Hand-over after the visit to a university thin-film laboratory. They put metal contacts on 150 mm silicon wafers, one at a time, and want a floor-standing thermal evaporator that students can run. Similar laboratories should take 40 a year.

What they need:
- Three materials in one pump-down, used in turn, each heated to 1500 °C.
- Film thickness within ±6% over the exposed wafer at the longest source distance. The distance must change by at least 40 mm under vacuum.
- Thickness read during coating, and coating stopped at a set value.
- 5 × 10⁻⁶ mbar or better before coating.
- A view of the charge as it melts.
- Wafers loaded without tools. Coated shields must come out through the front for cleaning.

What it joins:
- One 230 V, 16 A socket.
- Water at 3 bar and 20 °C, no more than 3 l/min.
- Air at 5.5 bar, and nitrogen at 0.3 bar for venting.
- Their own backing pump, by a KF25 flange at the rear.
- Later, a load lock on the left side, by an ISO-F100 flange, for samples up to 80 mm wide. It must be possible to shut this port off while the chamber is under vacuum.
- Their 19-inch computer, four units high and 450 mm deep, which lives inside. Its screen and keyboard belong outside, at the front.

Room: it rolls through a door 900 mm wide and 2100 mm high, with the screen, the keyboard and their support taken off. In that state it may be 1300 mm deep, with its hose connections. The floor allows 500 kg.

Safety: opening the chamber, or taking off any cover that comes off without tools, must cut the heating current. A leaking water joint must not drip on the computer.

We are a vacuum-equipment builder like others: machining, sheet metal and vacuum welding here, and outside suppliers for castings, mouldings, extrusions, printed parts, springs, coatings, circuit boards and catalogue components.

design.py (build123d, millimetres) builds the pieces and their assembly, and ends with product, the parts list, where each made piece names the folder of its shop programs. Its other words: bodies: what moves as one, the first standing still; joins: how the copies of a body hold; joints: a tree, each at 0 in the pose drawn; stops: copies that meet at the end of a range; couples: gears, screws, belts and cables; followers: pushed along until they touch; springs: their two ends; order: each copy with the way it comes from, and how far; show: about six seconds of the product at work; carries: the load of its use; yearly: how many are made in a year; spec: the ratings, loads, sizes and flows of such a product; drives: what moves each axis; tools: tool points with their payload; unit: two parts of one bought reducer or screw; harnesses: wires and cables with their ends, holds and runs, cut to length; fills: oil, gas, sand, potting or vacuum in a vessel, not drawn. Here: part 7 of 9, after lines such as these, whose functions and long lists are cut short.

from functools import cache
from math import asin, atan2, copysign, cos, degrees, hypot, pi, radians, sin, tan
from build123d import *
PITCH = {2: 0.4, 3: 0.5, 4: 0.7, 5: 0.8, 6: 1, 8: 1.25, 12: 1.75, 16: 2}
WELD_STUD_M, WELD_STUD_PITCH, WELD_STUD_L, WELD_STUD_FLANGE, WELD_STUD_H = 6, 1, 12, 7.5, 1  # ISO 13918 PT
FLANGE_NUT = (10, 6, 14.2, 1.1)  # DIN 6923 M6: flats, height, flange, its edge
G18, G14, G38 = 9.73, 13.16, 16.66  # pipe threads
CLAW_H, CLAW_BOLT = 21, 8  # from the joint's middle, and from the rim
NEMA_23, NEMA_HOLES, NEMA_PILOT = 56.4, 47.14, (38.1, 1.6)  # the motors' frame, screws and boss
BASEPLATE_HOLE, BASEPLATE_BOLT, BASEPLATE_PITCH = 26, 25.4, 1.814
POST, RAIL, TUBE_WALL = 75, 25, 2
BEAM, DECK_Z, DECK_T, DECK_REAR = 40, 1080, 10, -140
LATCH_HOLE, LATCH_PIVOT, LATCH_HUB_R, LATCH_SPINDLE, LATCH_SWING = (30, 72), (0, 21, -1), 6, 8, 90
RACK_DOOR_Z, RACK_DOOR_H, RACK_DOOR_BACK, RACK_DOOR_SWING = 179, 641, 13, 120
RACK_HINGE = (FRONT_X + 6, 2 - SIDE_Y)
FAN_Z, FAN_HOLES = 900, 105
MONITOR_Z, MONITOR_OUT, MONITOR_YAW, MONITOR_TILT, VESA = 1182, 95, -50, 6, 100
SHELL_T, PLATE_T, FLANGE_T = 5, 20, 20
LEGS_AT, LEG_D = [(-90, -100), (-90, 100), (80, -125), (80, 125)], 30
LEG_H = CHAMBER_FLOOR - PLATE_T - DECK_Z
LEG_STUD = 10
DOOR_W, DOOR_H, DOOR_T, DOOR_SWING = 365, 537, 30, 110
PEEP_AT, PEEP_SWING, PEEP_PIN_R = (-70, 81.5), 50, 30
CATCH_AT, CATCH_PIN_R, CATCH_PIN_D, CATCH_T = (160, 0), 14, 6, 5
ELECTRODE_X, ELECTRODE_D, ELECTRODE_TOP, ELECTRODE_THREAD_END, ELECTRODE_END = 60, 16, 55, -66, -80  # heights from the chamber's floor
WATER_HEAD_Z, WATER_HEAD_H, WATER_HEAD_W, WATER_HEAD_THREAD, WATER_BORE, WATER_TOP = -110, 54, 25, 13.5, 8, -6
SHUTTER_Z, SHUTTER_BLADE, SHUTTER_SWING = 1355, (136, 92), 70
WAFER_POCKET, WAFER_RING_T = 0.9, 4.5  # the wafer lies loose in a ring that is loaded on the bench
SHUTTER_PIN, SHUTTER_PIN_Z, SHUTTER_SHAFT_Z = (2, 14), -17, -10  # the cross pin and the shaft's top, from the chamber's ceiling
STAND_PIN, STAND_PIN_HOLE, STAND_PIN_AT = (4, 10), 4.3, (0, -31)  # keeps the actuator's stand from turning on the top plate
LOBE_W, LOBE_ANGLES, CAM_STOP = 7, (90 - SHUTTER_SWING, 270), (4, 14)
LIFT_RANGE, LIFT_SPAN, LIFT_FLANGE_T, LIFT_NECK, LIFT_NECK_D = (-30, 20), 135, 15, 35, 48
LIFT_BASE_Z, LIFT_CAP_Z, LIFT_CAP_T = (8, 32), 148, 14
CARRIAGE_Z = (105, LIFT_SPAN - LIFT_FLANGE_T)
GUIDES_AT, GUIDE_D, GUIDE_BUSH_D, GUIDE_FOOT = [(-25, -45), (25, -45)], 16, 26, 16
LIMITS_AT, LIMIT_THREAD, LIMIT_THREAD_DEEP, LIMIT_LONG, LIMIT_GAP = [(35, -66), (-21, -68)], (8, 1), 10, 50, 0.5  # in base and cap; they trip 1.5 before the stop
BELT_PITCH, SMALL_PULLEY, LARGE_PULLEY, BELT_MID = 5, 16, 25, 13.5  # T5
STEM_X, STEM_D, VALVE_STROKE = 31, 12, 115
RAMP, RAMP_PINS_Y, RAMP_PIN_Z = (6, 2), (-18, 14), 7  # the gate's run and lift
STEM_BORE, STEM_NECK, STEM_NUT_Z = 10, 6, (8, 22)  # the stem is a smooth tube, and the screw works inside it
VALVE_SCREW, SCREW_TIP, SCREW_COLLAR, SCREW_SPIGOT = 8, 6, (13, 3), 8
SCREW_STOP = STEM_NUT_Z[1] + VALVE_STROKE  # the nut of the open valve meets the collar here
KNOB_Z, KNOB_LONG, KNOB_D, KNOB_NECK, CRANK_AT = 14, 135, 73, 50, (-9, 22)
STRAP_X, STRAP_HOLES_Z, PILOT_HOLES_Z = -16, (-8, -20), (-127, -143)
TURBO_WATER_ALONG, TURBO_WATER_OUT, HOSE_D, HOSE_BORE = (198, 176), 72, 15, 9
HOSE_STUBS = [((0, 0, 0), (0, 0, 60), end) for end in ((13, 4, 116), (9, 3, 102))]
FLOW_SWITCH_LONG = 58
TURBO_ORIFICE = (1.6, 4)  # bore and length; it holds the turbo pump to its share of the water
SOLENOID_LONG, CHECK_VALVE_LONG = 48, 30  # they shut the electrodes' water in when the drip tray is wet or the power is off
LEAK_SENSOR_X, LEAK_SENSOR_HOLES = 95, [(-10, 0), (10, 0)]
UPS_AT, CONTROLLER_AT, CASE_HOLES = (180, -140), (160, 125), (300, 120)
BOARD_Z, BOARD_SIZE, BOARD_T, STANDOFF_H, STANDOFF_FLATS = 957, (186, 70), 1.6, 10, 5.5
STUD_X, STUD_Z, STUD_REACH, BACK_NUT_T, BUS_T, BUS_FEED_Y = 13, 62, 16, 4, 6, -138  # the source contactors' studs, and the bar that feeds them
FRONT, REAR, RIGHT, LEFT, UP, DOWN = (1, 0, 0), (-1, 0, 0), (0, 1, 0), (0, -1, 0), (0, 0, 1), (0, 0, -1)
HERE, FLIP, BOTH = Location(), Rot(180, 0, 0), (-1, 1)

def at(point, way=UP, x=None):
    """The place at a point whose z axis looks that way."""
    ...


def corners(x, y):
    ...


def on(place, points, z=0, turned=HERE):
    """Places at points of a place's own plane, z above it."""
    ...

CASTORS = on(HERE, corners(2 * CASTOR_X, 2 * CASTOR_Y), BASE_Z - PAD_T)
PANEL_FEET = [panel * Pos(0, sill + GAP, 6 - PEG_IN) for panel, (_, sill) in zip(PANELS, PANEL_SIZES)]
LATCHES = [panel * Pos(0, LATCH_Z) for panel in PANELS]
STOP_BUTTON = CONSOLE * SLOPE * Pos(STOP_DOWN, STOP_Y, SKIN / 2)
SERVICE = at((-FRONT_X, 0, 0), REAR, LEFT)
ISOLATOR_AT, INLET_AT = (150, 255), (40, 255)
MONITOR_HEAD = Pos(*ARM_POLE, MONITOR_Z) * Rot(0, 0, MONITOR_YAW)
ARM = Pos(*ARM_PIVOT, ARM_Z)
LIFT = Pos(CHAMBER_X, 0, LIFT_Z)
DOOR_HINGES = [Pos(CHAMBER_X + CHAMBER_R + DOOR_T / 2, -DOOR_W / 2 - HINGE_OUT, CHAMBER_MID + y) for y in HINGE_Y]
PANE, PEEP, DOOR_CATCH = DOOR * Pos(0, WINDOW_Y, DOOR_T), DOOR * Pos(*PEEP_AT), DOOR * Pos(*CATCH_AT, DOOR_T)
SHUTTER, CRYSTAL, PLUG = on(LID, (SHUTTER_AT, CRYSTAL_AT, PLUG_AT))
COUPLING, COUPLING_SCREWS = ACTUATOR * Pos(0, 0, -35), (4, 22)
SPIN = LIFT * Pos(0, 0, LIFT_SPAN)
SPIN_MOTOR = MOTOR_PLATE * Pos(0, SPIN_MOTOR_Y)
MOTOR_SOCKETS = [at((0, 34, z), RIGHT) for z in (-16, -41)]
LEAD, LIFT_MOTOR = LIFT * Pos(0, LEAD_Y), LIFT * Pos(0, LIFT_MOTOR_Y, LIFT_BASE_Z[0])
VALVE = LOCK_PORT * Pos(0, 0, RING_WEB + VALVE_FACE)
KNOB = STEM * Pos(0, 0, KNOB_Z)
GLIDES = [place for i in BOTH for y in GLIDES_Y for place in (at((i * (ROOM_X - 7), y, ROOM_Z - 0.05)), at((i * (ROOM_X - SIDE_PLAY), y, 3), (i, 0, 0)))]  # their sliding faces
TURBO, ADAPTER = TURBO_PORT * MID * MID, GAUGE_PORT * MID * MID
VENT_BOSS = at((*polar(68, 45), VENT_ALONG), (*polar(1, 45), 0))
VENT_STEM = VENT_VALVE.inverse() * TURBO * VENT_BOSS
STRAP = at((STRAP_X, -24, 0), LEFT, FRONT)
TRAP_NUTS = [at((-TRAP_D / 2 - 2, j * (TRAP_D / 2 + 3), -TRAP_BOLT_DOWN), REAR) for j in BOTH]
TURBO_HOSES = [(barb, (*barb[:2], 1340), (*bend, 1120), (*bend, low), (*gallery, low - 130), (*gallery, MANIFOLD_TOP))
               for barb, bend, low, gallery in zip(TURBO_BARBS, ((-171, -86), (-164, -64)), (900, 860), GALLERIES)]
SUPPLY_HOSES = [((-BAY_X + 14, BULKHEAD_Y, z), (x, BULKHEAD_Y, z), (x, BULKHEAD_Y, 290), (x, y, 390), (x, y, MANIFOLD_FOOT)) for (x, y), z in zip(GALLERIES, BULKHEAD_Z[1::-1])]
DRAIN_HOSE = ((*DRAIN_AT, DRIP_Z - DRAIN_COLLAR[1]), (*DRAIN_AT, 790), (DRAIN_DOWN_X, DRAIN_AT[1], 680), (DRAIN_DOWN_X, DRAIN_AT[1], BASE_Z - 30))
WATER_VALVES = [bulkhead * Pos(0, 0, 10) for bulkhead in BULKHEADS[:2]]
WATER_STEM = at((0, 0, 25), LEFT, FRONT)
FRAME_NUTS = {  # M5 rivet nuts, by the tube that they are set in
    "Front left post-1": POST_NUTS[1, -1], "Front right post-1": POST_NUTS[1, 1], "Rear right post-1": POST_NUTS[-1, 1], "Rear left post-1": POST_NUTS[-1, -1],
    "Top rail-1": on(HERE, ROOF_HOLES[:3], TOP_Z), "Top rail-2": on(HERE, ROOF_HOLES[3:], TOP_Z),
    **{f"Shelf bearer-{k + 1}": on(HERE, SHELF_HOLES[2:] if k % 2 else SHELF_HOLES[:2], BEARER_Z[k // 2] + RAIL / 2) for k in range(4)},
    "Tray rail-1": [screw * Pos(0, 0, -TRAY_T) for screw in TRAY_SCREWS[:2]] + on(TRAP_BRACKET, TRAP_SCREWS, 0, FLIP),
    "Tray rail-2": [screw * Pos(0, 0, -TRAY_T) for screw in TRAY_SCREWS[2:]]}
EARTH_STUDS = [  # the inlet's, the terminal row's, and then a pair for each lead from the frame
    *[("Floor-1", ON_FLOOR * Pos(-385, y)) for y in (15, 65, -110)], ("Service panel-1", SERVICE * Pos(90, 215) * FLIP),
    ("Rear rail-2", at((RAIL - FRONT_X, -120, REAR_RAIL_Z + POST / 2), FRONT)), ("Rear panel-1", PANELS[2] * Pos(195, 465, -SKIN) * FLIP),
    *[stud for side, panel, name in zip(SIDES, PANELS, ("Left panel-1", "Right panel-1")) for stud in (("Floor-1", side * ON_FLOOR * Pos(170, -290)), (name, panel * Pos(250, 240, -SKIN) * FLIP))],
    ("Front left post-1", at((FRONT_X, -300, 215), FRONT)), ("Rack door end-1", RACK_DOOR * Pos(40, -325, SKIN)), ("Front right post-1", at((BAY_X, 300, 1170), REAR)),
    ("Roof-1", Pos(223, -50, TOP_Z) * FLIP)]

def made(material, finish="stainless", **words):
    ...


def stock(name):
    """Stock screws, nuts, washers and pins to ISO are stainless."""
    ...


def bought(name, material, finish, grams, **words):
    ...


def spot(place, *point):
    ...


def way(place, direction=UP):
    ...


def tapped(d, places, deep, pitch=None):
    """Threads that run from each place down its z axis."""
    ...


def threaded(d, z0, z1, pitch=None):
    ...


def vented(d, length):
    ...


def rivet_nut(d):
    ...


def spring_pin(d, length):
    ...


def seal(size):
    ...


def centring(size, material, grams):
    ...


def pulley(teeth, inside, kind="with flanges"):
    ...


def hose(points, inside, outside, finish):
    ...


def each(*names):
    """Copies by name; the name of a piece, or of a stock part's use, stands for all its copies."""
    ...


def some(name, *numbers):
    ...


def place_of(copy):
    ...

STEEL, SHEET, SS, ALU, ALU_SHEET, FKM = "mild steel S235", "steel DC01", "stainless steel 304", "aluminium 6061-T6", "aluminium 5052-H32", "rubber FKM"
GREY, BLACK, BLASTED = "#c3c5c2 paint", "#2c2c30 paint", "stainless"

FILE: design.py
CASTOR = "levelling castor, 72 x 44 nylon, plate 90 x 90, 250 kg"
COMPUTER = "rack computer 4U, 230 V 300 W"
MONITOR_ARM = "monitor and keyboard arm with torque hinges, VESA 100"
HAND_FEEDTHROUGH = "hand rotary feedthrough with friction brake, 25.4 bolt, shaft 6"
SHUTTER_FEEDTHROUGH = "rotary vacuum feedthrough, 25.4 bolt, shaft 6"
SPIN_FEEDTHROUGH = "rotary vacuum feedthrough CF40, shaft 10, with motor flange"
SHUTTER_ACTUATOR = "pneumatic rotary actuator, rack and pinion, 90 degrees, 0.6 N m at 5.5 bar"
LIFT_DRIVE = "stepper gear motor NEMA 23, 5:1, 2 N m, with drive and encoder, 24 V 40 W"
THRUST_BEARING = "double-row angular contact ball bearing 30/8-2RS, 8 x 22 x 11, C0 2.6 kN"
SPIN_DRIVE = "stepper motor NEMA 23, 0.55 N m, with drive, 24 V 30 W"
TURBO_PUMP = "turbomolecular pump ISO-K100, 260 l/s, backing KF25, with motor and drive, 24 V 180 W"
PANEL_LATCH = "lift-and-turn compression latch 37 x 80"
STOP_SWITCH = "mushroom emergency stop switch, M22, head 30, two break contacts"
PANEL_METER = "temperature controller 1/32 DIN, type K, 24 V 4 W"
ISOLATOR = "rotary isolator switch 2-pole 32 A, 22 mm mount"
KF_CLAMP = "KF25 clamp in two hinged halves, with wing nut"
BALL_VALVE = "hexagon ball valve G3/8 with short lever, 10 bar"
SOURCE_CONTACTOR = "sealed contactor 1-pole 350 A, coil 24 V 2 W, studs M8"
BASEPLATE_THREAD = threaded(BASEPLATE_BOLT, 15, 44, BASEPLATE_PITCH)
BASEPLATE_NUT = bought("baseplate nut 1-14", SS, "stainless", 48, threads=tapped(BASEPLATE_BOLT, [Pos(0, 0, 10)], 10, BASEPLATE_PITCH))
ELECTRODE_NUT = {"bought": "ISO4035 M16", "material": "brass", "finish": "brass"}
PUSH_FITTING = bought("push-in fitting G1/8, hose 6", "brass", "nickel", 12, threads=threaded(G18, 0, -5))
SAFETY_SWITCH = bought("coded magnetic safety switch 26 x 36, reed contact 24 V 0.4 A", "PBT-GF30", "red plastic", 30)
CODED_MAGNET = bought("coded magnet 26 x 36 x 13", "PBT-GF30", "red plastic", 22)
CASE_THREADS = tapped(5, on(HERE, corners(*CASE_HOLES), 0, FLIP), 10)

PIECES = {
    "Front left post": made(STEEL, GREY),
    "Front right post": made(STEEL, GREY),
    "Rear left post": made(STEEL, GREY),
    "Rear right post": made(STEEL, GREY),
    "Top rail": made(STEEL, GREY),
    "Front rail": made(STEEL, GREY),
    "Rear rail": made(STEEL, GREY),
    "Vent rail": made(SHEET, GREY),
    "Floor": made(STEEL, GREY),
    "Floor rail": made(STEEL, GREY),
    "Castor pad": made(STEEL, GREY),
    "Deck beam": made(STEEL, GREY),
    "Shelf bearer": made(STEEL, GREY),
    "Tie rail": made(STEEL, GREY),
    "Manifold plate": made(STEEL, GREY),
    "Tray rail": made(STEEL, GREY),
    "Cable rail": made(SHEET, GREY),
    "Rack rail": made(STEEL, GREY),
    "Lower wall": made(SHEET, GREY),
    "Left wall": made(SHEET, GREY),
    "Right wall": made(SHEET, GREY),
    "Upper wall": made(SHEET, GREY),
    "M5x16 button screw": stock("ISO7380 M5x16"),
    "Wall angle": made(SHEET, GREY),
    "M5x12 button screw": stock("ISO7380 M5x12"),
    "Angle washer": stock("ISO7089 M5"),
    "M5 nut": stock("ISO4032 M5"),
    "Panel peg": made(STEEL, GREY),
    "Panel stop": made(STEEL, GREY),
    "Switch pad": made(SS, GREY),
    "Panel switch": SAFETY_SWITCH,
    "Panel magnet": CODED_MAGNET,
    "M4x12 cap screw": stock("ISO4762 M4x12"),
    "Frame nut": rivet_nut(5),
    "Deck nut": rivet_nut(6),
    "M4 rivet nut": rivet_nut(4),
    "Castor plate": bought(CASTOR, "zinc steel", "zinc steel", 460),
    "Castor fork": bought(CASTOR, "aluminium", "zinc steel", 380),
    "Castor wheel": bought(CASTOR, "PA6", "black plastic", 200),
    "Castor bolt": stock("ISO4017 M8x14"),
    "Deck": made(STEEL, GREY),
    "M6x25 cap screw": stock("ISO4762 M6x25"),
    "Shield": made(ALU_SHEET, "aluminium"),
    "M5x10 button screw": stock("ISO7380 M5x10"),
    "Shelf": made("galvanised steel DX51D", "zinc steel"),
    "Left panel": made(SHEET, GREY),
    "Right panel": made(SHEET, GREY),
    "Rear panel": made(SHEET, GREY),
    "Edge trim": bought("push-on edge channel 7 x 4.5 for 1.5 sheet", "rubber EPDM", "black rubber", 60),
    "Latch housing": bought(PANEL_LATCH, "zinc", "black paint", 55),
    "Latch lever": bought(PANEL_LATCH, "zinc", "black paint", 45),
    "Latch spindle": bought(PANEL_LATCH, "zinc steel", "zinc steel", 20),
    "Latch pawl": bought(PANEL_LATCH, "zinc steel", "zinc steel", 35),
    "Latch retainer": bought(PANEL_LATCH, "zinc", "zinc steel", 20),
    "Fan": bought("axial fan 120 x 120 x 25, 24 V 4 W, 135 m3/h", "PBT-GF30", "black plastic", 160, threads=tapped(4, on(HERE, corners(FAN_HOLES, FAN_HOLES)), 25)),
    "M4x10 button screw": stock("ISO7380 M4x10"),
    "Roof": made(SHEET, GREY),
    "Service panel": made(SHEET, GREY),
    "Fascia wrap": made(SHEET, GREY),
    "Band wrap": made(SHEET, GREY),
    "Fascia lid": made(SHEET, GREY),
    "Fascia floor": made(SHEET, GREY),
    "Band floor": made(SHEET, GREY),
    "Console face": made(SHEET, GREY),
    "Left console cheek": made(SHEET, GREY),
    "Right console cheek": made(SHEET, GREY),
    "M6 clinch nut": stock("CLINCH M6"),
    "Fascia screw": stock("ISO4762 M6x10"),
    "Band screw": stock("ISO7380 M6x10"),
    "Stop button body": bought(STOP_SWITCH, "PA6", "black plastic", 12, threads=threaded(22, 0, -13, 1.5)),
    "Stop button head": bought(STOP_SWITCH, "PA6", "#d0283c plastic", 10),
    "Stop button contacts": bought(STOP_SWITCH, "PA6", "grey plastic", 30),
    "Switch nut": bought("fixing nut M22x1.5", "PA6", "grey plastic", 2, threads=tapped(22, [Pos(0, 0, 6)], 6, 1.5)),
    "Rack door": made(SHEET, GREY),
    "Rack door end": made(SHEET, GREY),
    "Door pull": bought("pocket pull 38 x 98", "ABS", "black plastic", 18),
    "Rack hinge fixed leaf": bought("continuous stop hinge 630 x 60, opens 120 degrees", SS, "stainless", 420),
    "Rack hinge moving leaf": bought("continuous stop hinge 630 x 60, opens 120 degrees", SS, "stainless", 340),
    "Rack hinge screw": stock("ISO7380 M5x16"),
    "Magnetic catch": bought("magnetic catch 60 x 16, 40 N", "PA6", "black plastic", 20),
    "Catch screw": stock("ISO7380 M4x16"),
    "Blank panel": made(ALU_SHEET, BLACK),
    "Meter panel": made(ALU_SHEET, BLACK),
    "Cable panel": made(ALU_SHEET, BLACK),
    "Filler panel": made(ALU_SHEET, BLACK),
    "Grommet": bought("rubber grommet 35 x 26 x 3", "rubber EPDM", "dark grey rubber", 10),
    "Post grommet": bought("rubber grommet 35 x 26 x 2", "rubber EPDM", "dark grey rubber", 10),
    "Tie mount": bought("self-adhesive cable tie mount 19 x 19", "PA6", "white plastic", 0.8),
    "Temperature controller": bought(PANEL_METER, "PC", "#59636f plastic", 110),
    "Controller retainer": bought(PANEL_METER, "PC", "white plastic", 3),
    "Computer": bought(COMPUTER, "steel", BLACK, 14000),
    "Computer status plate": bought(COMPUTER, "PC", "#6c686c plastic", 6),
    "Computer thumb screw": bought(COMPUTER, "steel", "chrome", 5),
    "Arm bracket": bought(MONITOR_ARM, "aluminium", "aluminium", 250),
    "Swing arm": bought(MONITOR_ARM, "aluminium", "aluminium", 2400),
    "Monitor head": bought(MONITOR_ARM, "aluminium", "aluminium", 300),
    "Arm sleeve": made(STEEL, GREY),
    "Arm bolt": stock("ISO4762 M8x90"),
    "M8 nut": stock("ISO4032 M8"),
    "Monitor": bought("17 inch monitor, 230 V 30 W", "ABS", "#b4b5b8 plastic", 2800, threads=tapped(4, on(HERE, corners(VESA, VESA), -50, FLIP), 10)),
    "Monitor screen": bought("17 inch monitor, 230 V 30 W", "glass", "#2a282e plastic", 450),
    "Keyboard": bought("USB keyboard 420 x 170, 5 V", "ABS", "black plastic", 650),
    "Chamber shell": made(SS, BLASTED),
    "Top plate": made(SS, BLASTED),
    "Bottom plate": made(SS, BLASTED, threads=tapped(8, on(HERE, LEGS_AT, -PLATE_T, FLIP), LEG_STUD + 2)),
    "Door flange": made(SS, BLASTED),
    "Lifting lug": made(SS, BLASTED),
    "Turbo tube": made(SS, BLASTED),
    "Lock tube": made(SS, BLASTED),
    "Gauge tube": made(SS, BLASTED),
    "Top tube": made(SS, BLASTED),
    "Turbo flange": made(SS),
    "Gauge flange": made(SS),
    "Lock flange": made(SS),
    "Top flange": made(SS),
    "Chamber leg": made(SS, threads=threaded(8, LEG_H, LEG_H + LEG_STUD)),
    "M8x25 cap screw": stock("ISO4762 M8x25"),
    "Liner peg": made(SS),
    "Left liner": made(SS, BLASTED),
    "Right liner": made(SS, BLASTED),
    "Chamber door": made(ALU, "aluminium"),
    "Door switch": SAFETY_SWITCH,
    "Door magnet": CODED_MAGNET,
    "M4x16 cap screw": stock("ISO4762 M4x16"),
    "Magnet bracket": made(SS),
    "Bracket washer": stock("ISO7089 M4"),
    "M4 nut": stock("ISO4032 M4"),
    "Door seal": seal("503 x 5.33"),
    "Hinge block": made(SS, BLASTED),
    "Hinge leaf": made(ALU, "aluminium"),
    "Hinge shim": made(SS),
    "Hinge bush": made("bronze CuSn12", "bronze"),
    "Hinge pin": stock("ISO2338 10x60"),
    "Latch keeper": made("bronze CuAl10", "bronze"),
    "Keeper washer": stock("ISO7089 M6"),
    "Keeper screw": stock("ISO4762 M6x35"),
    "Door latch": made(SS),
    "Latch grip": bought("taper grip 20 x 36, M5 stud", "bakelite", "black plastic", 16, threads=threaded(5, 0, -CATCH_T)),
    "Latch washer": made("acetal (POM)", "white plastic"),
    "Latch spring washer": stock("DIN137 M8"),
    "Latch screw": bought("shoulder screw ISO 7379 8 x 12, M6", SS, "stainless", 12, threads=threaded(6, 0, -11)),
    "Latch stop pin": stock("ISO2338 6x16"),
    "Door handle": bought("bridge handle 120", "PA6-GF30", "black plastic", 55),
    "Handle screw": stock("ISO4762 M6x20"),
    "Window seal": seal("103 x 2.5"),
    "Window glass": made("borosilicate glass 3.3", "clear"),
    "Window pad": made("rubber FKM", "black rubber"),
    "Window frame": made(ALU, "aluminium"),
    "Window screw": stock("ISO4762 M5x25"),
    "Window feedthrough": bought(HAND_FEEDTHROUGH, SS, "stainless", 220, threads=BASEPLATE_THREAD),
    "Window spindle": bought(HAND_FEEDTHROUGH, SS, "stainless", 25),
    "Window knob": bought("round knob 36 x 52 with tapped brass bush, bore 6", "bakelite", "black plastic", 40, threads=tapped(4, [at((9, 0, 7), FRONT)], 6)),
    "M4x5 set screw": stock("ISO4026 M4x5"),
    "Window feedthrough seal": seal("28 x 2.5"),
    "Window feedthrough nut": BASEPLATE_NUT,
    "Window stop pin": spring_pin(4, 20),
    "Window blade": made(SS),
    "Window hub": made(SS, folder="blade_hub"),
    "Electrode": made("copper OFHC", "copper", threads=threaded(ELECTRODE_D, -PLATE_T - 2, ELECTRODE_THREAD_END)),
    "Electrode bush": made("PEEK", "#b9a888 plastic"),
    "Electrode washer": made("PEEK", "#b9a888 plastic"),
    "Bush seal": seal("26 x 2.5"),
    "Electrode seal": seal("16 x 2.5"),
    "M16 thin nut": ELECTRODE_NUT,
    "Cable tab": made("copper", "copper"),
    "Water head": made("brass C360", "brass", threads=tapped(ELECTRODE_D, [Pos(0, 0, WATER_HEAD_H)], WATER_HEAD_THREAD)),
    "Head seal": bought("EPDM O-ring 10.5 x 1.5", "rubber EPDM", "black rubber", 0.1),
    "Dip tube": made("copper", "copper"),
    "Head fitting": PUSH_FITTING,
    "Boat clamp": made("copper OFHC", "copper"),
    "Common bar": made("copper OFHC", "copper"),
    "Boat": bought("dimpled evaporation boat 75 x 12 x 0.3, 250 A", "tungsten", "dark grey steel", 6),
    "Boat jaw": made("copper OFHC", "copper"),
    "Divider": made(SS),
    "Divider screw": vented(4, 8),
    "Port plug": bought("blank baseplate bolt 25.4", SS, "stainless", 190, threads=threaded(BASEPLATE_BOLT, 15, 31, BASEPLATE_PITCH)),
    "Relief valve": bought("vacuum relief valve on a 25.4 baseplate bolt, opens at 20 mbar", SS, "stainless", 210, threads=threaded(BASEPLATE_BOLT, 15, 34, BASEPLATE_PITCH)),
    "Crystal sensor": bought("water-cooled 6 MHz crystal sensor on a 25.4 baseplate bolt", SS, "stainless", 380, threads=BASEPLATE_THREAD),
    "Crystal oscillator": bought("crystal oscillator 6 MHz, two BNC sockets, with foot", "aluminium", "#3a6fa8 paint", 60),
    "Oscillator screw": stock("ISO4762 M5x10"),
    "Baseplate seal": seal("28 x 2.5"),
    "Baseplate nut": BASEPLATE_NUT,
    "Crystal feed tube": made(SS),
    "Crystal return tube": made(SS),
    "Loop union": bought("reducing union, 3 compression to 6 push-in", "brass", "brass", 25),
    "Port ring": centring("KF40", SS, 12),
    "Port seal": centring("KF40", FKM, 5),
    "Spare port blank": bought("blank flange KF40", SS, "stainless", 70),
    "Wide range gauge": bought("vacuum gauge KF40, wide range, 24 V 2 W", SS, "stainless", 750),
    "Port clamp": bought("half of a bulkhead clamp KF40", "aluminium", "aluminium", 35),
    "Port screw": stock("ISO4762 M5x20"),
    "Shutter feedthrough": bought(SHUTTER_FEEDTHROUGH, SS, "stainless", 220, threads=BASEPLATE_THREAD),
    "Shutter spindle": bought(SHUTTER_FEEDTHROUGH, SS, "stainless", 25),
    "Shutter shaft": made(SS),
    "Shutter pin": spring_pin(*SHUTTER_PIN),
    "Shutter hub": made(SS, folder="blade_hub"),
    "Shutter blade": made(SS),
    "Actuator base": made(SS),
    "Stand pin": spring_pin(*STAND_PIN),
    "Actuator post": made(SS),
    "Post screw": stock("ISO10642 M4x12"),
    "Shutter coupling": bought("beam coupling 6 x 6 for set screws", "aluminium", "aluminium", 16, threads=tapped(4, [at((9.5, 0, z), FRONT) for z in COUPLING_SCREWS], 6.5)),
    "Actuator body": bought(SHUTTER_ACTUATOR, "aluminium", "#8f857c paint", 260),
    "Actuator shaft": bought(SHUTTER_ACTUATOR, "steel", "stainless", 30),
    "Switch plate": made(ALU_SHEET, "aluminium"),
    "Actuator screw": stock("ISO4762 M4x45"),
    "Shutter sensor": bought("inductive sensor, flat 22 x 21 x 12, 24 V", "PBT-GF30", "black plastic", 15),
    "Shutter sensor screw": stock("ISO4762 M2x16"),
    "Shutter cam": made(ALU, "aluminium"),
    "Cam stop pin": spring_pin(*CAM_STOP),
    "Lower lift flange": made(SS, folder="lift_flange"),
    "Upper lift flange": made(SS, folder="lift_flange"),
    "Lift bellows": made("stainless steel 316L", "dark grey steel"),
    "Bellows ring": made("stainless steel 316L"),
    "CF40 gasket": bought("CF copper gasket CF40", "copper", "copper", 14),
    "M6x25 flange bolt": stock("ISO4017 M6x25"),
    "Lift base": made(SS),
    "Lift carriage": made(SS),
    "Neck clamp": made(SS),
    "Neck clamp screw": stock("ISO4762 M4x25"),
    "Guide post": made("stainless steel 440C"),
    "Guide screw": stock("ISO10642 M5x16"),
    "Guide bush": bought("linear plain bush 16 x 26 x 36, PTFE-lined aluminium, wide clearance", "aluminium", "aluminium", 31),
    "Long guide bush": bought("linear plain bush 16 x 26 x 68, PTFE-lined aluminium", "aluminium", "aluminium", 59),
    "Lift cap": made(ALU, "aluminium"),
    "Pinch guard": made(ALU_SHEET, "aluminium"),
    "Lead screw": bought("lead screw Tr10x2 with bronze flange nut", "steel", "stainless", 90),
    "Lead nut": bought("lead screw Tr10x2 with bronze flange nut", "bronze", "brass", 30),
    "Lead nut screw": stock("ISO4762 M3x12"),
    "Lead bearing outer": bought(THRUST_BEARING, "bearing steel 100Cr6", "stainless", 16),
    "Lead bearing inner": bought(THRUST_BEARING, "bearing steel 100Cr6", "stainless", 5),
    "Belt case": made(ALU, "black anodised"),
    "M5x35 cap screw": stock("ISO4762 M5x35"),
    "Lift motor": bought(LIFT_DRIVE, "steel", "black paint", 1500),
    "Lift motor shaft": bought(LIFT_DRIVE, "steel", "stainless", 45),
    "Lead pulley": pulley(SMALL_PULLEY, 8),
    "M4x6 set screw": stock("ISO4026 M4x6"),
    "Lift motor pulley": pulley(SMALL_PULLEY, 8, "without flanges"),
    "Lift belt": bought("timing belt T5, 10 wide, endless, 200 long, 40 teeth", "rubber", "black rubber", 5, flexible=True),
    "Flag rod": stock("ISO2338 4x100"),
    "Flag collar": made("brass C360", "brass"),
    "Flag screw": stock("ISO4026 M3x3"),
    "Lift stop": made(SS, threads=threaded(6, CARRIAGE_Z[0], LIFT_CAP_Z - LIFT_RANGE[1])),
    "M6 nut": stock("ISO4032 M6"),
    "Lift sensor": bought("inductive home sensor with flange, factor 1, range 2 mm, 24 V", "PBT-GF30", "light grey plastic", 20),
    "Lift sensor screw": stock("ISO4762 M3x8"),
    "Limit switch": bought("inductive limit sensor M8x1 x 50, flush, factor 1, range 2 mm, break contact, 24 V", SS, "stainless", 14, threads=threaded(LIMIT_THREAD[0], 0, -LIMIT_LONG, LIMIT_THREAD[1])),
    "Limit switch nut": bought("sensor lock nut M8x1", SS, "stainless", 3, threads=tapped(LIMIT_THREAD[0], [Pos(0, 0, 4)], 4, LIMIT_THREAD[1])),
    "Spin feedthrough": bought(SPIN_FEEDTHROUGH, SS, "stainless", 850),
    "Spin spindle": bought(SPIN_FEEDTHROUGH, "stainless steel 420", "stainless", 120),
    "Motor plate": made(ALU, "aluminium"),
    "Motor plate screw": stock("ISO4762 M4x20"),
    "Spin motor": bought(SPIN_DRIVE, "steel", "#161a22 paint", 700, threads=tapped(4, on(HERE, corners(NEMA_HOLES, NEMA_HOLES)), 10) + [dict(thread, male=True) for thread in tapped(14, [socket * FLIP for socket in MOTOR_SOCKETS], 8, 1)]),
    "Spin motor shaft": bought(SPIN_DRIVE, "steel", "stainless", 50),
    "Motor plug": bought("circular plug M17", "zinc", "nickel", 55, threads=tapped(14, [FLIP], 8, 1)),
    "Spin pulley": pulley(LARGE_PULLEY, 10),
    "Spin motor pulley": pulley(SMALL_PULLEY, 8),
    "Spin belt": bought("timing belt T5, 10 wide, endless, 300 long, 60 teeth", "rubber", "black rubber", 7, flexible=True),
    "Shaft sleeve": made(SS),
    "Platen shaft": made(SS),
    "Platen": made(ALU, "aluminium"),
    "Platen set screw": stock("ISO4026 M5x8"),
    "Wafer ring": made(SS),
    "Wafer": bought("wafer 150", "crystal silicon", "dark grey steel", 28, prop=True),
    "Wafer ring screw": bought("slotted shoulder screw DIN 923 M3 x 5, A2", SS, "stainless", 1.2, threads=threaded(3, 0, -WAFER_RING_T)),
    "Valve half": made(SS),
    "Valve flange": made(SS),
    "Valve mouth": made(SS),
    "Bonnet": made(SS),
    "Bonnet seal": seal("106 x 2.5"),
    "Bonnet bolt": stock("ISO4017 M5x20"),
    "Gate": made(SS),
    "Gate cam": made("bronze CuAl10", "bronze"),
    "Gate screw": vented(5, 10),
    "Gate seal": seal("104.37 x 3.53"),
    "Gate carriage": made(ALU, "aluminium"),
    "Glide": made("PEEK", "#b9a888 plastic"),
    "Ramp pin": stock("ISO2338 5x40"),
    "Gate spring": made(SS),
    "Valve stem": made(SS),
    "Stem collar": made("stainless steel 316L"),
    "Valve spring pin": spring_pin(3, 16),
    "Valve bellows": made("stainless steel 316L"),
    "Stem nut": made("bronze CuSn12", "bronze", threads=tapped(VALVE_SCREW, [Pos(0, 0, STEM_NUT_Z[1])], STEM_NUT_Z[1] - STEM_NUT_Z[0])),
    "Valve screw": made(SS, threads=threaded(VALVE_SCREW, SCREW_STOP - 2 * PITCH[VALVE_SCREW], SCREW_TIP)),
    "Drive sleeve": made("bronze CuSn12", "bronze"),
    "Sleeve circlip": bought("spiral shaft circlip 17 x 1, two turns, wall 1.65, without lugs, groove 16.2 x 1.1", "spring steel", "blackened steel", 0.7, flexible=True),
    "Bearing cup": made("stainless steel 316L"),
    "Knob bearing outer": stock("BEARING 6903"),
    "Knob bearing inner": stock("BEARING 6903"),
    "Knob circlip": bought("bore circlip DIN 472 30 x 1.2, groove 31.4 x 1.3", "spring steel", "blackened steel", 2, flexible=True),
    "Valve housing": made(ALU, "black anodised"),
    "Housing screw": stock("ISO4026 M6x6"),
    "Valve knob": made(ALU, "black anodised", threads=tapped(6, [Pos(*CRANK_AT, KNOB_LONG)], 12)),
    "Knob screw": stock("ISO4026 M6x25"),
    "Crank pin": made(SS, threads=threaded(6, 0, -10)),
    "Blank flange": made(SS),
    "Valve washer": stock("ISO7089 M8"),
    "Valve bolt": stock("ISO4017 M8x30"),
    "Large ring": centring("ISO100", SS, 56),
    "Large seal": centring("ISO100", FKM, 14),
    "Turbo ring": centring("screened ISO100", SS, 60),
    "Turbo outer ring": centring("screened ISO100", ALU, 22),
    "Turbo seal": centring("screened ISO100", FKM, 14),
    "Turbo case": bought(TURBO_PUMP, SS, "stainless", 1800, threads=tapped(G18, [VENT_BOSS], 10)),
    "Turbo foot": bought(TURBO_PUMP, "aluminium", "#6f625c paint", 3900),
    "Turbo rotor": bought(TURBO_PUMP, "aluminium", "aluminium", 975),
    "Claw": bought("ISO-K claw with clearance hole", "aluminium", "aluminium", 15),
    "Tapped claw": bought("ISO-K claw tapped M8", "aluminium", "aluminium", 15, threads=tapped(8, [Pos(CLAW_BOLT, 0, 0.5) * FLIP], CLAW_H - 0.5)),
    "Claw bolt": stock("ISO4017 M8x40"),
    "Gauge ring": centring("ISO63", SS, 38),
    "Gauge outer ring": centring("ISO63", ALU, 11),
    "Gauge seal": centring("ISO63", FKM, 10),
    "Gauge adapter": bought("reducer ISO-K63 to KF25", SS, "stainless", 540),
    "Pirani gauge": bought("vacuum gauge KF25, Pirani, 24 V 1 W", SS, "dark grey plastic", 130),
    "Foreline valve": bought("pneumatic KF25 foreline angle valve with slim cylinder", "aluminium", "aluminium", 520, threads=tapped(4, on(STRAP, [(0, z) for z in STRAP_HOLES_Z]), 8)),
    "Pilot strap": made(SS),
    "Pilot valve": bought("solenoid valve 3/2, M5, 24 V 1 W", "aluminium", "aluminium", 90, threads=tapped(4, on(HERE, [(0, z) for z in PILOT_HOLES_Z], 0, FLIP), 8)),
    "Strap screw": stock("ISO4762 M4x8"),
    "Vent valve": bought("bellows-sealed vent valve G1/8, air to open", SS, "stainless", 280, threads=[dict(tapped(G18, [VENT_STEM], 6)[0], male=True)]),
    "Vent pipe": made("stainless steel 316L"),
    "Deck union": bought("bulkhead union M12, 6 compression to 6 push-in", "brass", "nickel", 35, threads=threaded(12, 0, -DECK_T - 10)),
    "Gas bulkhead": bought("long bulkhead union M12, 6 push-in", "brass", "brass", 85, threads=threaded(12, -POST + 5, -POST - 10)),
    "Union nut": stock("ISO4035 M12"),
    "Foreline hose": bought("vacuum bellows hose KF25, 1000 long", SS, "stainless", 380),
    "Foreline trap": bought("foreline trap KF25, molecular sieve", SS, "stainless", 900),
    "Trap bracket": made(SS),
    "Trap chock": made("aluminium 5083", "aluminium"),
    "Trap bolt": bought("U-bolt M6 for an 80 pipe, A2", SS, "stainless", 54, threads=[dict(thread, male=True) for thread in tapped(6, [nut * Pos(0, 0, 12) for nut in TRAP_NUTS], 20)]),
    "Outlet pipe": made(SS),
    "Outlet stub": bought("weld flange KF25, 20 long", SS, "stainless", 40),
    "Outlet plate": made(SS),
    "Small ring": centring("KF25", SS, 7),
    "Small seal": centring("KF25", FKM, 4),
    "Hinged clamp": bought(KF_CLAMP, "aluminium", "aluminium", 38),
    "Clamp half": bought(KF_CLAMP, "aluminium", "aluminium", 28),
    "Water bulkhead": bought("long bulkhead fitting M20x1.5, G3/8 to hose 9", "brass", "nickel", 230, threads=threaded(20, -POST + 5, -POST - 14, 1.5) + tapped(G38, [Pos(0, 0, 10)], 9.5)),
    "Bulkhead nut": bought("lock nut M20x1.5", "brass", "nickel", 9, threads=tapped(20, [Pos(0, 0, 6)], 6, 1.5)),
    "Water valve": bought(BALL_VALVE, "brass", "nickel", 110, threads=threaded(G38, 0, -9) + tapped(G38, [Pos(0, 0, 50)], 9)),
    "Water handle": bought(BALL_VALVE, "PA6", "black plastic", 12),
    "Outer hose tail": bought("hose barb fitting G3/8, hose 13 mm, long", "brass", "brass", 70, threads=threaded(G38, 0, -8)),
    "Feed hose stub": hose(HOSE_STUBS[0], 13, 19, "#c4a596 plastic"),
    "Return hose stub": hose(HOSE_STUBS[1], 13, 21, "white plastic"),
    "Manifold": made("brass C360", "brass"),
    "Manifold tail": bought("hose tail G1/4 for 9 mm hose", "brass", "brass", 22, threads=threaded(G14, 0, -8)),
    "Orifice tail": bought(f"hose tail G1/4 for 9 mm hose, with {TURBO_ORIFICE[0]} orifice", "brass", "brass", 23, threads=threaded(G14, 0, -8)),
    "Manifold fitting": PUSH_FITTING,
    "Flow switch": bought("water flow switch G1/8, closes at 0.5 l/min, 24 V 0.5 A, with type K thermocouple", "brass", "brass", 130, threads=threaded(G18, 0, -5) + tapped(G18, [Pos(0, 0, FLOW_SWITCH_LONG)], 7)),
    "Water solenoid": bought("water solenoid valve 2/2 G1/8, normally closed, 6 bar, 24 V 6 W", "brass", "brass", 170, threads=threaded(G18, 0, -5) + tapped(G18, [Pos(0, 0, SOLENOID_LONG)], 7)),
    "Check valve": bought("water check valve G1/8, opens at 0.1 bar, 10 bar", "brass", "nickel", 25, threads=threaded(G18, 0, -5) + tapped(G18, [Pos(0, 0, CHECK_VALVE_LONG)], 7)),
    "Turbo return hose": hose(TURBO_HOSES[0], HOSE_BORE, HOSE_D, "#5b5856 plastic"),
    "Turbo feed hose": hose(TURBO_HOSES[1], HOSE_BORE, HOSE_D, "#5b5856 plastic"),
    "Main return hose": hose(SUPPLY_HOSES[0], HOSE_BORE, HOSE_D, "#5b5856 plastic"),
    "Main feed hose": hose(SUPPLY_HOSES[1], HOSE_BORE, HOSE_D, "#5b5856 plastic"),
    "Hose clip": bought("worm drive hose clip 10-16", SS, "stainless", 6),
    "Drip tray": made(ALU_SHEET, "aluminium"),
    "Drip tray end": made(ALU_SHEET, "aluminium"),
    "Drain spigot": made(ALU, "aluminium"),
    "Drain hose": hose(DRAIN_HOSE, HOSE_BORE, HOSE_D, "#5b5856 plastic"),
    "Drip strap": made(ALU_SHEET, "aluminium"),
    "Leak sensor": bought("water leak sensor with two probes, 24 V 0.5 W, output 0.5 A, on while dry", "PBT-GF30", "black plastic", 35, threads=tapped(4, on(HERE, LEAK_SENSOR_HOLES, 0, FLIP), 10)),
    "Transformer": bought("source transformer 2 kVA, 230 V to 8 V 250 A, with thermal cut-out and type K thermocouple", "steel", "dark grey paint", 24000),
    "Transformer bolt": stock("ISO4017 M8x16"),
    "Backup supply": bought("uninterruptible power supply 1000 VA, 230 V", "steel", BLACK, 15000, threads=CASE_THREADS),
    "Power controller": bought("thyristor power controller 2 kW, 230 V 20 A", "steel", BLACK, 7000, threads=CASE_THREADS),
    "Source contactor": bought(SOURCE_CONTACTOR, "PBT-GF30", "black plastic", 402),
    "Contactor stud": bought(SOURCE_CONTACTOR, "copper", "nickel", 14, threads=threaded(8, -BACK_NUT_T, STUD_REACH)),
    "Contactor screw": stock("ISO4762 M5x12"),
    "Back nut": {"bought": "ISO4035 M8", "material": "brass", "finish": "brass"},
    "Bus bar": made("copper", "copper"),
    "Lug bolt": stock("ISO4017 M8x20"),
    "Cable lug": bought("tubular cable lug 95 mm2, M8, tinned copper", "copper", "tin", 42),
    "Earth stud": bought("weld stud M6 x 12, ISO 13918 PT, steel 4.8, copper plated", STEEL, "copper plated steel", 2.29, threads=threaded(WELD_STUD_M, WELD_STUD_L, 2)),
    "Chamber earth stud": bought("weld stud M6 x 12, ISO 13918 PT, A2", SS, "stainless", 2.29, threads=threaded(WELD_STUD_M, WELD_STUD_L, 2)),
    "Earth nut": bought("serrated flange nut M6, class 8, zinc plated, DIN 6923", "steel, class 8", "zinc steel", 3.8, threads=tapped(WELD_STUD_M, [FLIP], FLANGE_NUT[1])),
    "Electrical tray": made(ALU_SHEET, "aluminium"),
    "Tray screw": stock("ISO7380 M5x16"),
    "Tray hanger": made(ALU_SHEET, "aluminium"),
    "Mains cover": made(ALU_SHEET, "aluminium"),
    "Cover screw": stock("ISO7380 M4x12"),
    "Slot trim": bought("push-on edge channel 7 x 5 for 2 sheet", "rubber EPDM", "black rubber", 9),
    "Mounting rail": bought("top-hat rail 35 x 7.5, 350 long", "zinc steel", "zinc steel", 120),
    "Terminal row": bought("row of 30 rail terminals 4 mm2 32 A", "PA6", "grey plastic", 280),
    "Breaker": bought("circuit breaker 2-pole C10 400 V", "PA6", "light grey plastic", 230),
    "Main contactor": bought("contactor 3-pole 25 A, coil 24 V DC", "PA6", "grey plastic", 520),
    "Rail supply": bought("rail power supply 24 V 20 A 480 W, eight outputs with electronic fuses", "aluminium", "aluminium", 1300),
    "Logic controller": bought("rail logic controller, 16 in, 16 out, 4 analogue, Ethernet, 24 V 8 W", "PC-ABS", "dark grey plastic", 420),
    "Deposition monitor": bought("crystal deposition monitor, USB, 24 V 3 W", "PC-ABS", "black plastic", 250),
    "Safety relay": bought("safety relay 24 V", "PA6", "yellow plastic", 190),
    "Network switch": bought("rail Ethernet switch, 24 V 3 W", "PC-ABS", "dark grey plastic", 260),
    "Field module": bought("rail field module with six M12 sockets, 24 V 4 A each", "PC-ABS", "dark grey plastic", 420),
    "Valve bank": bought("manifold with four solenoid valves 5/2, 24 V 1 W", "aluminium", "black paint", 520),
    "Valve bank screw": stock("ISO4762 M4x30"),
    "Interlock board": made("FR4", "green plastic"),
    "Board standoff": bought("hexagon standoff M3 x 10, female-female, 5.5 across flats, brass", "brass", "brass", 1.76, threads=tapped(3, [Pos(0, 0, STANDOFF_H), FLIP], STANDOFF_H / 2)),
    "Board screw": stock("ISO7380 M3x6"),
    "Isolator": bought(ISOLATOR, "PA6", "yellow plastic", 30, threads=threaded(22, 2, -13, 1.5)),

    "Isolator contacts": bought(ISOLATOR, "PA6", "grey plastic", 140),
    "Isolator knob": bought(ISOLATOR, "PA6", "red plastic", 25),
    "Mains gland": bought("cable gland M20x1.5", "PA6", "black plastic", 12, threads=threaded(20, 0, -10, 1.5)),
}
for piece_name, piece in PIECES.items():
    if "bought" not in piece:
        piece.setdefault("folder", piece_name.lower().replace(" ", "_"))


def panel_magnet(k):
    return [f"Switch pad-{k + 3}", f"Panel magnet-{k}", *some("Pad screw", 2 * k + 5, 2 * k + 6)]


PANEL_NAMES, WATER_NAMES = ("left panel", "right panel", "rear panel"), ("water feed", "water return")
CARRIAGE_GLIDES = each("Glide")[:len(GLIDES)]
BODIES = {
    "frame": ["Floor-1"],
    "stop button": each("Stop button head"),
    "rack door": each("Rack door", "Rack door end", "Door pull", "Rack hinge moving leaf", "Earth stud-12", "Earth nut-12"),
    "arm": each("Swing arm", "Keyboard"),
    "monitor": each("Monitor head", "Monitor", "Monitor screen", "Monitor screw"),
    "door": each("Chamber door", "Door magnet", "Guard screw-3", "Guard screw-4", "Magnet bracket", "Bracket washer", "Bracket screw", "Bracket nut", "Door seal", "Hinge shim", "Hinge leaf", "Hinge bush", "Leaf screw", "Latch washer", "Latch spring washer", "Latch screw", "Latch stop pin", "Door handle", "Handle screw", "Window seal", "Window glass", "Window pad", "Window frame", "Window screw", "Window feedthrough", "Window feedthrough seal", "Window feedthrough nut", "Window stop pin"),
    "door latch": each("Door latch", "Latch grip"),
    "window shutter": each("Window spindle", "Window knob", "Window knob screw", "Window blade", "Window hub", "Window hub screw"),
    "shutter": each("Shutter spindle", "Shutter shaft", "Shutter pin", "Shutter hub", "Shutter blade", "Shutter set screw", "Shutter coupling", "Coupling screw", "Actuator shaft", "Shutter cam"),
    "carriage": each("Upper lift flange", "Bellows ring-2", "Upper gasket", "Upper flange bolt", "Lift carriage", "Neck clamp-2", *some("Neck clamp screw", 3, 4), "Guide bush", "Long guide bush", "Lead nut", "Lead nut screw", "Lift stop", "Lift stop nut", "Lift sensor", "Lift sensor screw", "Spin feedthrough", "Motor plate", "Motor plate screw", "Spin motor", "Motor plug", "Spin belt"),
    "lead screw": each("Lead screw", "Lead bearing inner", "Lead pulley", "Lead pulley screw"),
    "lift rotor": each("Lift motor shaft", "Lift motor pulley", "Lift pulley screw"),
    "platen": each("Spin spindle", "Spin pulley", "Spin pulley screw", "Shaft sleeve", "Platen shaft", "Platen", "Platen set screw", "Wafer ring", "Wafer", "Wafer ring screw"),
    "spin rotor": each("Spin motor shaft", "Spin motor pulley", "Motor pulley screw"),
    "gate": each("Gate", "Gate cam", "Glide-9", "Gate screw", "Gate seal"),
    "gate carriage": each("Gate carriage", *CARRIAGE_GLIDES, "Ramp pin", "Gate spring", "Valve stem", "Stem collar", "Stem nut", "Stem pin"),
    "valve knob": each("Valve screw", "Drive sleeve", "Sleeve pin", "Sleeve circlip", "Knob bearing inner", "Valve knob", "Knob screw", "Crank pin"),
    "turbo rotor": each("Turbo rotor"),
    "isolator": each("Isolator knob"),
    "left panel": each("Left panel", "Edge trim", "Latch housing-1", "Latch retainer-1", "Earth stud-8", "Earth nut-8", *panel_magnet(1)),
    "right panel": each("Right panel", "Latch housing-2", "Latch retainer-2", "Earth stud-10", "Earth nut-10", *panel_magnet(2)),
    "rear panel": each("Rear panel", "Latch housing-3", "Latch retainer-3", "Fan", "Fan screw", "Earth stud-6", "Earth nut-6", *panel_magnet(3)),
    **{f"{name} latch": [f"Latch spindle-{k}", f"Latch pawl-{k}"] for k, name in enumerate(PANEL_NAMES, 1)},
    **{f"{name} lever": [f"Latch lever-{k}"] for k, name in enumerate(PANEL_NAMES, 1)},
    **{name: [f"Water handle-{k}"] for k, name in enumerate(WATER_NAMES, 1)},
    **{f"{part} {k}": [f"Castor {part}-{k}"] for part in ("fork", "wheel") for k in range(1, 5)},
}


def join(how, first, *others):
    """Each copy of first with each of the others."""
    return [[a, b, how] for a in each(first) for b in each(*others)]


def pairs(how, first, second):
    """Copies in turn; where first has more, as many go to each copy of second."""
    a, b = [each(names) if isinstance(names, str) else each(*names) for names in (first, second)]
    return [[copy, b[k * len(b) // len(a)], how] for k, copy in enumerate(a)]


LEFT_POSTS, RIGHT_POSTS = ("Rear left post", "Front left post"), ("Front right post", "Rear right post")
FRONT_POSTS, REAR_POSTS = ("Front left post", "Front right post"), ("Rear right post", "Rear left post")
SIDE_MEMBERS = each("Vent rail", "Shelf bearer", "Deck beam", "Tie rail", "Top rail")
LIFT_FLANGES = ("Lower lift flange", "Upper lift flange")
WRAPS = ("Fascia wrap-1", "Band wrap", "Fascia wrap-2")
HOSES = ("Turbo return hose", "Turbo feed hose", "Main return hose", "Main feed hose")
KF_PAIRS = [("Turbo foot", "Foreline valve"), ("Foreline valve", "Foreline hose"), ("Foreline hose", "Foreline trap"), ("Foreline trap", "Outlet stub-1"), ("Gauge adapter", "Pirani gauge")]
JOINS = [
    # The frame and the fascias are MIG and TIG welded, then powder coated.
    *[weld for k, member in enumerate(SIDE_MEMBERS) for weld in join("weld", member, *(RIGHT_POSTS if k % 2 else LEFT_POSTS))],
    *join("weld", "Front rail", *FRONT_POSTS), *join("weld", "Rear rail", *REAR_POSTS),
    *join("weld", "Floor", *FRONT_POSTS, *REAR_POSTS, "Vent rail", "Castor pad"),
    *join("weld", "Manifold plate", *some("Shelf bearer", 1, 3)), *join("weld", "Tray rail-1", *some("Shelf bearer", 3, 4)), *join("weld", "Tray rail-2", "Tie rail"),
    *join("weld", "Floor rail", "Floor", "Front rail-1", "Rear rail-1"), *join("weld", "Cable rail", *some("Shelf bearer", 3, 4)),
    *pairs("weld", [copy for copy, _ in EARTH_STUDS], "Earth stud"), *join("weld", "Chamber earth stud", "Bottom plate"),
    *pairs("weld", "Castor pad", REAR_POSTS[::-1] + FRONT_POSTS), *join("weld", "Arm sleeve", "Front right post"),
    *pairs("weld", "Rack rail", FRONT_POSTS), *join("weld", "Lower wall", *FRONT_POSTS, "Front rail-4"),
    *pairs("weld", "Panel peg", ("Vent rail", "Rear rail-2")), *pairs("weld", "Panel stop", LEFT_POSTS + RIGHT_POSTS + REAR_POSTS),
    *pairs("weld", "Switch pad", ("Rear left post", "Rear right post", "Rear right post", "Left panel", "Right panel", "Rear panel")),
    *pairs("crimp", "Frame nut", [tube for tube, nuts in FRAME_NUTS.items() for _ in nuts]), *pairs("crimp", "Deck nut", "Deck beam"),
    *pairs("crimp", "Catch nut", "Front right post"), *pairs("crimp", "Guard nut", "Right wall"), *pairs("crimp", "Cover nut", "Electrical tray"),
    *pairs("weld", "Fascia lid", WRAPS), *pairs("weld", "Fascia floor", ("Fascia wrap", "Console face")), *join("weld", "Band floor", "Band wrap"),
    *join("weld", "Console face", "Left console cheek", "Right console cheek"),
    *pairs("press", "Fascia nut", ("Fascia lid", "Console face")), *join("press", "Band nut", "Band wrap"),  # self-clinching nuts
    *join("weld", "Rack door", "Rack door end", "Rack hinge moving leaf"), *join("snap", "Door pull", "Rack door"),
    *join("glue", "Keyboard", "Swing arm"), *pairs("glue", "Tie mount", ["Tray rail-1"] * 4 + some("Shelf bearer", 1, 3) + ["Drip strap-1"]),  # self-adhesive pads
    # Vacuum welds are TIG, sealed from the inside; the bellows' ends are welded by micro-plasma, like their folds.
    *join("weld", "Chamber shell", "Top plate", "Bottom plate", "Door flange", "Turbo tube", "Lock tube", "Gauge tube"),
    *join("weld", "Door flange", "Top plate", "Bottom plate", "Hinge block"), *join("weld", "Top plate", "Top tube", "Lifting lug"),
    *[weld for port in ("Turbo", "Lock", "Gauge", "Top") for weld in join("weld", f"{port} tube", f"{port} flange")],
    *join("weld", "Chamber shell", "Liner peg"), *[[liner, "Bottom plate-1", "rests"] for liner in each("Left liner", "Right liner")],
    *pairs("press", "Hinge pin", "Hinge block"), *pairs("press", "Hinge bush", "Hinge leaf"), *join("press", "Chamber door", "Latch stop pin", "Window stop pin"),
    *join("weld", "Window blade", "Window hub"), *join("weld", "Shutter blade", "Shutter hub"),
    *join("press", "Shutter pin", "Shutter shaft", "Shutter spindle"), *join("press", "Stand pin", "Top plate"), *join("press", "Cam stop pin", "Switch plate"),
    *join("rests", "Wafer ring screw", "Platen"), *join("rests", "Wafer", "Wafer ring"),
    *pairs("solder", "Dip tube", "Water head"),
    *join("crimp", "Crystal sensor", "Crystal feed tube", "Crystal return tube"), *pairs("crimp", "Loop union", ("Crystal feed tube", "Crystal return tube")),  # compression ferrules
    *join("weld", "Lower lift flange", "Bellows ring-1"), *join("weld", "Lift bellows", "Bellows ring-1"), *join("weld", "Upper lift flange", "Bellows ring-2"),
    *pairs("clamp", ("Lift base", "Lift carriage"), LIFT_FLANGES), *pairs("clamp", "Neck clamp", LIFT_FLANGES),
    *join("press", "Lift base", "Guide post", "Flag rod", "Lead bearing outer-1"), *join("press", "Lead screw", "Lead bearing inner"),
    *join("glue", "Lift carriage", "Guide bush", "Long guide bush"),  # retaining compound, which cures while the posts hold the bushes in line
    *join("weld", "Valve half-1", "Valve half-2"), *pairs("weld", "Valve flange", "Valve half"), *join("weld", "Valve mouth", "Valve half"),
    *join("weld", "Bearing cup", "Valve bellows", "Bonnet"), *join("weld", "Stem collar", "Valve stem"), *join("solder", "Stem nut", "Valve stem"),
    *join("press", "Gate carriage", "Ramp pin", *CARRIAGE_GLIDES), *join("press", "Gate cam", "Glide-9"), *join("press", "Stem pin", "Gate carriage", "Stem collar"),
    *join("press", "Knob bearing outer", "Bearing cup"), *join("press", "Knob bearing inner", "Drive sleeve"), *join("press", "Sleeve pin", "Drive sleeve", "Valve screw"),
    *[clamp for k, pair in enumerate(KF_PAIRS, 1) for clamp in join("clamp", f"Hinged clamp-{k}", *pair)],
    *join("weld", "Outlet pipe", "Outlet stub", "Outlet plate"),
    *join("crimp", "Vent pipe", "Vent valve", "Deck union"),  # compression ferrules
    *pairs("clamp", each("Hose clip")[:-1], HOSES), *pairs("press", HOSES, ("Manifold tail-1", "Orifice tail-1", "Manifold tail-2", "Manifold tail-3")), *pairs("press", HOSES, ("Turbo foot", "Turbo foot", "Water bulkhead-2", "Water bulkhead-1")),
    *pairs("press", ("Feed hose stub", "Return hose stub"), "Outer hose tail"),
    *join("weld", "Drip tray", "Drip tray end", "Drain spigot"), *join("press", "Drain hose", "Drain spigot"), *join("clamp", "Hose clip-9", "Drain hose"),
    *join("snap", "Terminal row", "Mounting rail-1"),
    *pairs("snap", ("Breaker", "Main contactor", "Rail supply"), "Mounting rail-2"),
    *pairs("snap", ("Logic controller", "Deposition monitor", "Safety relay"), "Mounting rail-3"),
    *pairs("snap", ("Field module", "Network switch"), some("Mounting rail", 4, 5, 5)),
]


def joint(name, kind, parent, child, place, axis=UP, span=None, **words):
    return {"name": name, "type": kind, "on": parent, "moves": child, "at": spot(place), "axis": way(place, axis), **({"range": list(span)} if span else {}), **words}


RAMP_LONG = hypot(*RAMP)
KNOB_TURNS = VALVE_STROKE / PITCH[VALVE_SCREW]
JOINTS = [
    joint("lift", "slide", "frame", "carriage", LIFT * Pos(*GUIDES_AT[0], CARRIAGE_Z[0]), UP, LIFT_RANGE, holds_by=["Lead screw-1", "Lead nut-1"]),
    joint("lead screw", "hinge", "frame", "lead screw", LEAD),
    joint("lift rotor", "hinge", "frame", "lift rotor", LIFT_MOTOR),
    joint("platen", "hinge", "carriage", "platen", SPIN),
    joint("spin rotor", "hinge", "carriage", "spin rotor", SPIN_MOTOR),
    joint("shutter", "hinge", "frame", "shutter", SHUTTER, UP, (0, SHUTTER_SWING)),
    joint("turbo", "hinge", "frame", "turbo rotor", TURBO),
    joint("door", "hinge", "frame", "door", DOOR_HINGES[0], DOWN, (0, DOOR_SWING), after={"door latch": 90}, holds_by="hand"),  # it also floats in its bushes
    joint("door latch", "hinge", "door", "door latch", DOOR_CATCH, DOWN, (0, 90), holds_by=["Latch spring washer-1", "Door latch-1"]),
    joint("window shutter", "hinge", "door", "window shutter", PEEP, UP, (0, PEEP_SWING), holds_by=["Window feedthrough-1", "Window spindle-1"]),
    joint("valve knob", "hinge", "frame", "valve knob", KNOB, DOWN, (0, 360 * KNOB_TURNS)),
    joint("gate travel", "slide", "frame", "gate carriage", VALVE, RIGHT, (0, VALVE_STROKE)),
    joint("gate lift", "slide", "gate carriage", "gate", VALVE, (0, -RAMP[0] / RAMP_LONG, RAMP[1] / RAMP_LONG), (0, RAMP_LONG)),
    joint("rack door", "hinge", "frame", "rack door", Pos(*RACK_HINGE, RACK_DOOR_Z), DOWN, (0, RACK_DOOR_SWING), after={"arm": 90}, holds_by="hand"),
    joint("arm", "hinge", "frame", "arm", ARM, UP, (0, 90), holds_by=["Arm bracket-1", "Swing arm-1"]),
    joint("monitor", "hinge", "arm", "monitor", MONITOR_HEAD, UP, (0, -MONITOR_YAW), holds_by=["Swing arm-1", "Monitor head-1"]),  # the tilts of monitor and keyboard are fixed
    joint("stop button", "slide", "frame", "stop button", STOP_BUTTON, DOWN, (0, 4), holds_by=["Stop button body-1", "Stop button head-1"]),
    joint("isolator", "hinge", "frame", "isolator", SERVICE * Pos(*ISOLATOR_AT), UP, (0, 90), holds_by=["Isolator-1", "Isolator knob-1"]),
    # A panel has no hinge: it leans out on its two pegs and is lifted off them
    *[joint(name, "hinge", "frame", name, foot, FRONT, (0, 6), after={f"{name} lever": LATCH_SWING, f"{name} latch": LATCH_SWING}, holds_by="hand", lifts_off=True)
      for name, foot in zip(PANEL_NAMES, PANEL_FEET)],
    *[joint(f"{name} latch", "hinge", name, f"{name} latch", LATCHES[k - 1] * Pos(*LATCH_PIVOT), UP, (0, LATCH_SWING), after={f"{name} lever": LATCH_SWING},
            holds_by=[f"Latch housing-{k}", f"Latch spindle-{k}"]) for k, name in enumerate(PANEL_NAMES, 1)],
    *[joint(f"{name} lever", "hinge", f"{name} latch", f"{name} lever", LATCHES[k - 1] * Pos(*LATCH_PIVOT), REAR, (0, LATCH_SWING), holds_by=[f"Latch spindle-{k}", f"Latch lever-{k}"])
      for k, name in enumerate(PANEL_NAMES, 1)],
    *[joint(name, "hinge", "frame", name, WATER_VALVES[k - 1] * WATER_STEM, UP, (0, 90), holds_by=[f"Water valve-{k}", f"Water handle-{k}"]) for k, name in enumerate(WATER_NAMES, 1)],
    *[joint(f"swivel {k}", "hinge", "frame", f"fork {k}", CASTORS[k - 1]) for k in range(1, 5)],
    *[joint(f"wheel {k}", "hinge", f"fork {k}", f"wheel {k}", place_of(f"Castor wheel-{k}")) for k in range(1, 5)],
]


def put(direction, *names, travel=60):
    """One step for each name, all from one side."""
    return [{"put": each(*name) if isinstance(name, (list, tuple)) else each(name), "from": list(direction), "travel": travel} for name in names]


def led(names, *path, **words):
    """One step along straight moves, given from the place outward."""
    return [{"put": each(*names) if isinstance(names, (list, tuple)) else each(names), "path": [list(move) for move in path], **words}]


def singly(names, *path, then=()):
    """One step for each copy, along moves in its own frame and then in the machine's."""
    return [step for copy in each(*[names] if isinstance(names, str) else names) for step in led(copy, *[way(place_of(copy), move) for move in path], *then)]


def turned(place, axis, angle):
    return {"at": spot(place), "axis": way(place, axis), "angle": angle}


def kf_clamp(k):
    return singly(f"Clamp half-{k}", (0, 30, 0)) + singly(f"Hinged clamp-{k}", (0, -35, 0))


def claws(*numbers):
    return singly(some("Tapped claw", *numbers) + some("Claw", *numbers), (0, 0, 2.5), (25, 0, 0)) + singly(some("Claw bolt", *numbers), (0, 0, 42))


def drive_in(*names, travel=30):
    """Screws, nuts and fittings, each along its own axis."""
    steps = []
    for name in names:
        sides = {}
        for copy in each(name):
            sides.setdefault(tuple(way(place_of(copy))), []).append(copy)
        steps += [{"put": copies, "from": list(side), "travel": travel} for side, copies in sides.items()]
    return steps


def laid(how, *names):
    return [{"put": each(name), "in_place": how} for name in names]


def group(name, *steps):
    return [{"group": name, "steps": [step for part in steps for step in part]}]


def fascia(name, k, wrap, floor):
    return group(name, put(UP, f"Fascia lid-{k}"), put(FRONT, some("Fascia nut", 2 * k - 1, 2 * k), wrap), drive_in("Band nut", "Band screw") if name == "band" else [], put(DOWN, floor))


def latch(k):
    return (f"Latch housing-{k}", f"Latch spindle-{k}", f"Latch lever-{k}")


def ring(size, k):
    return (f"{size} ring-{k}", f"{size} seal-{k}")


OUT_OF_DOOR = (500, 0, 0)
PORT_WAY, STEM_WAY = way(VALVE), way(VALVE, RIGHT)
# Set screws outside the vacuum, and the screws of the castors, guide posts, door latch and keeper, go in with threadlocker; pipe threads with sealant.
OUT_AT_LEFT = [(-50, 0, 0), (0, -700, 0)]
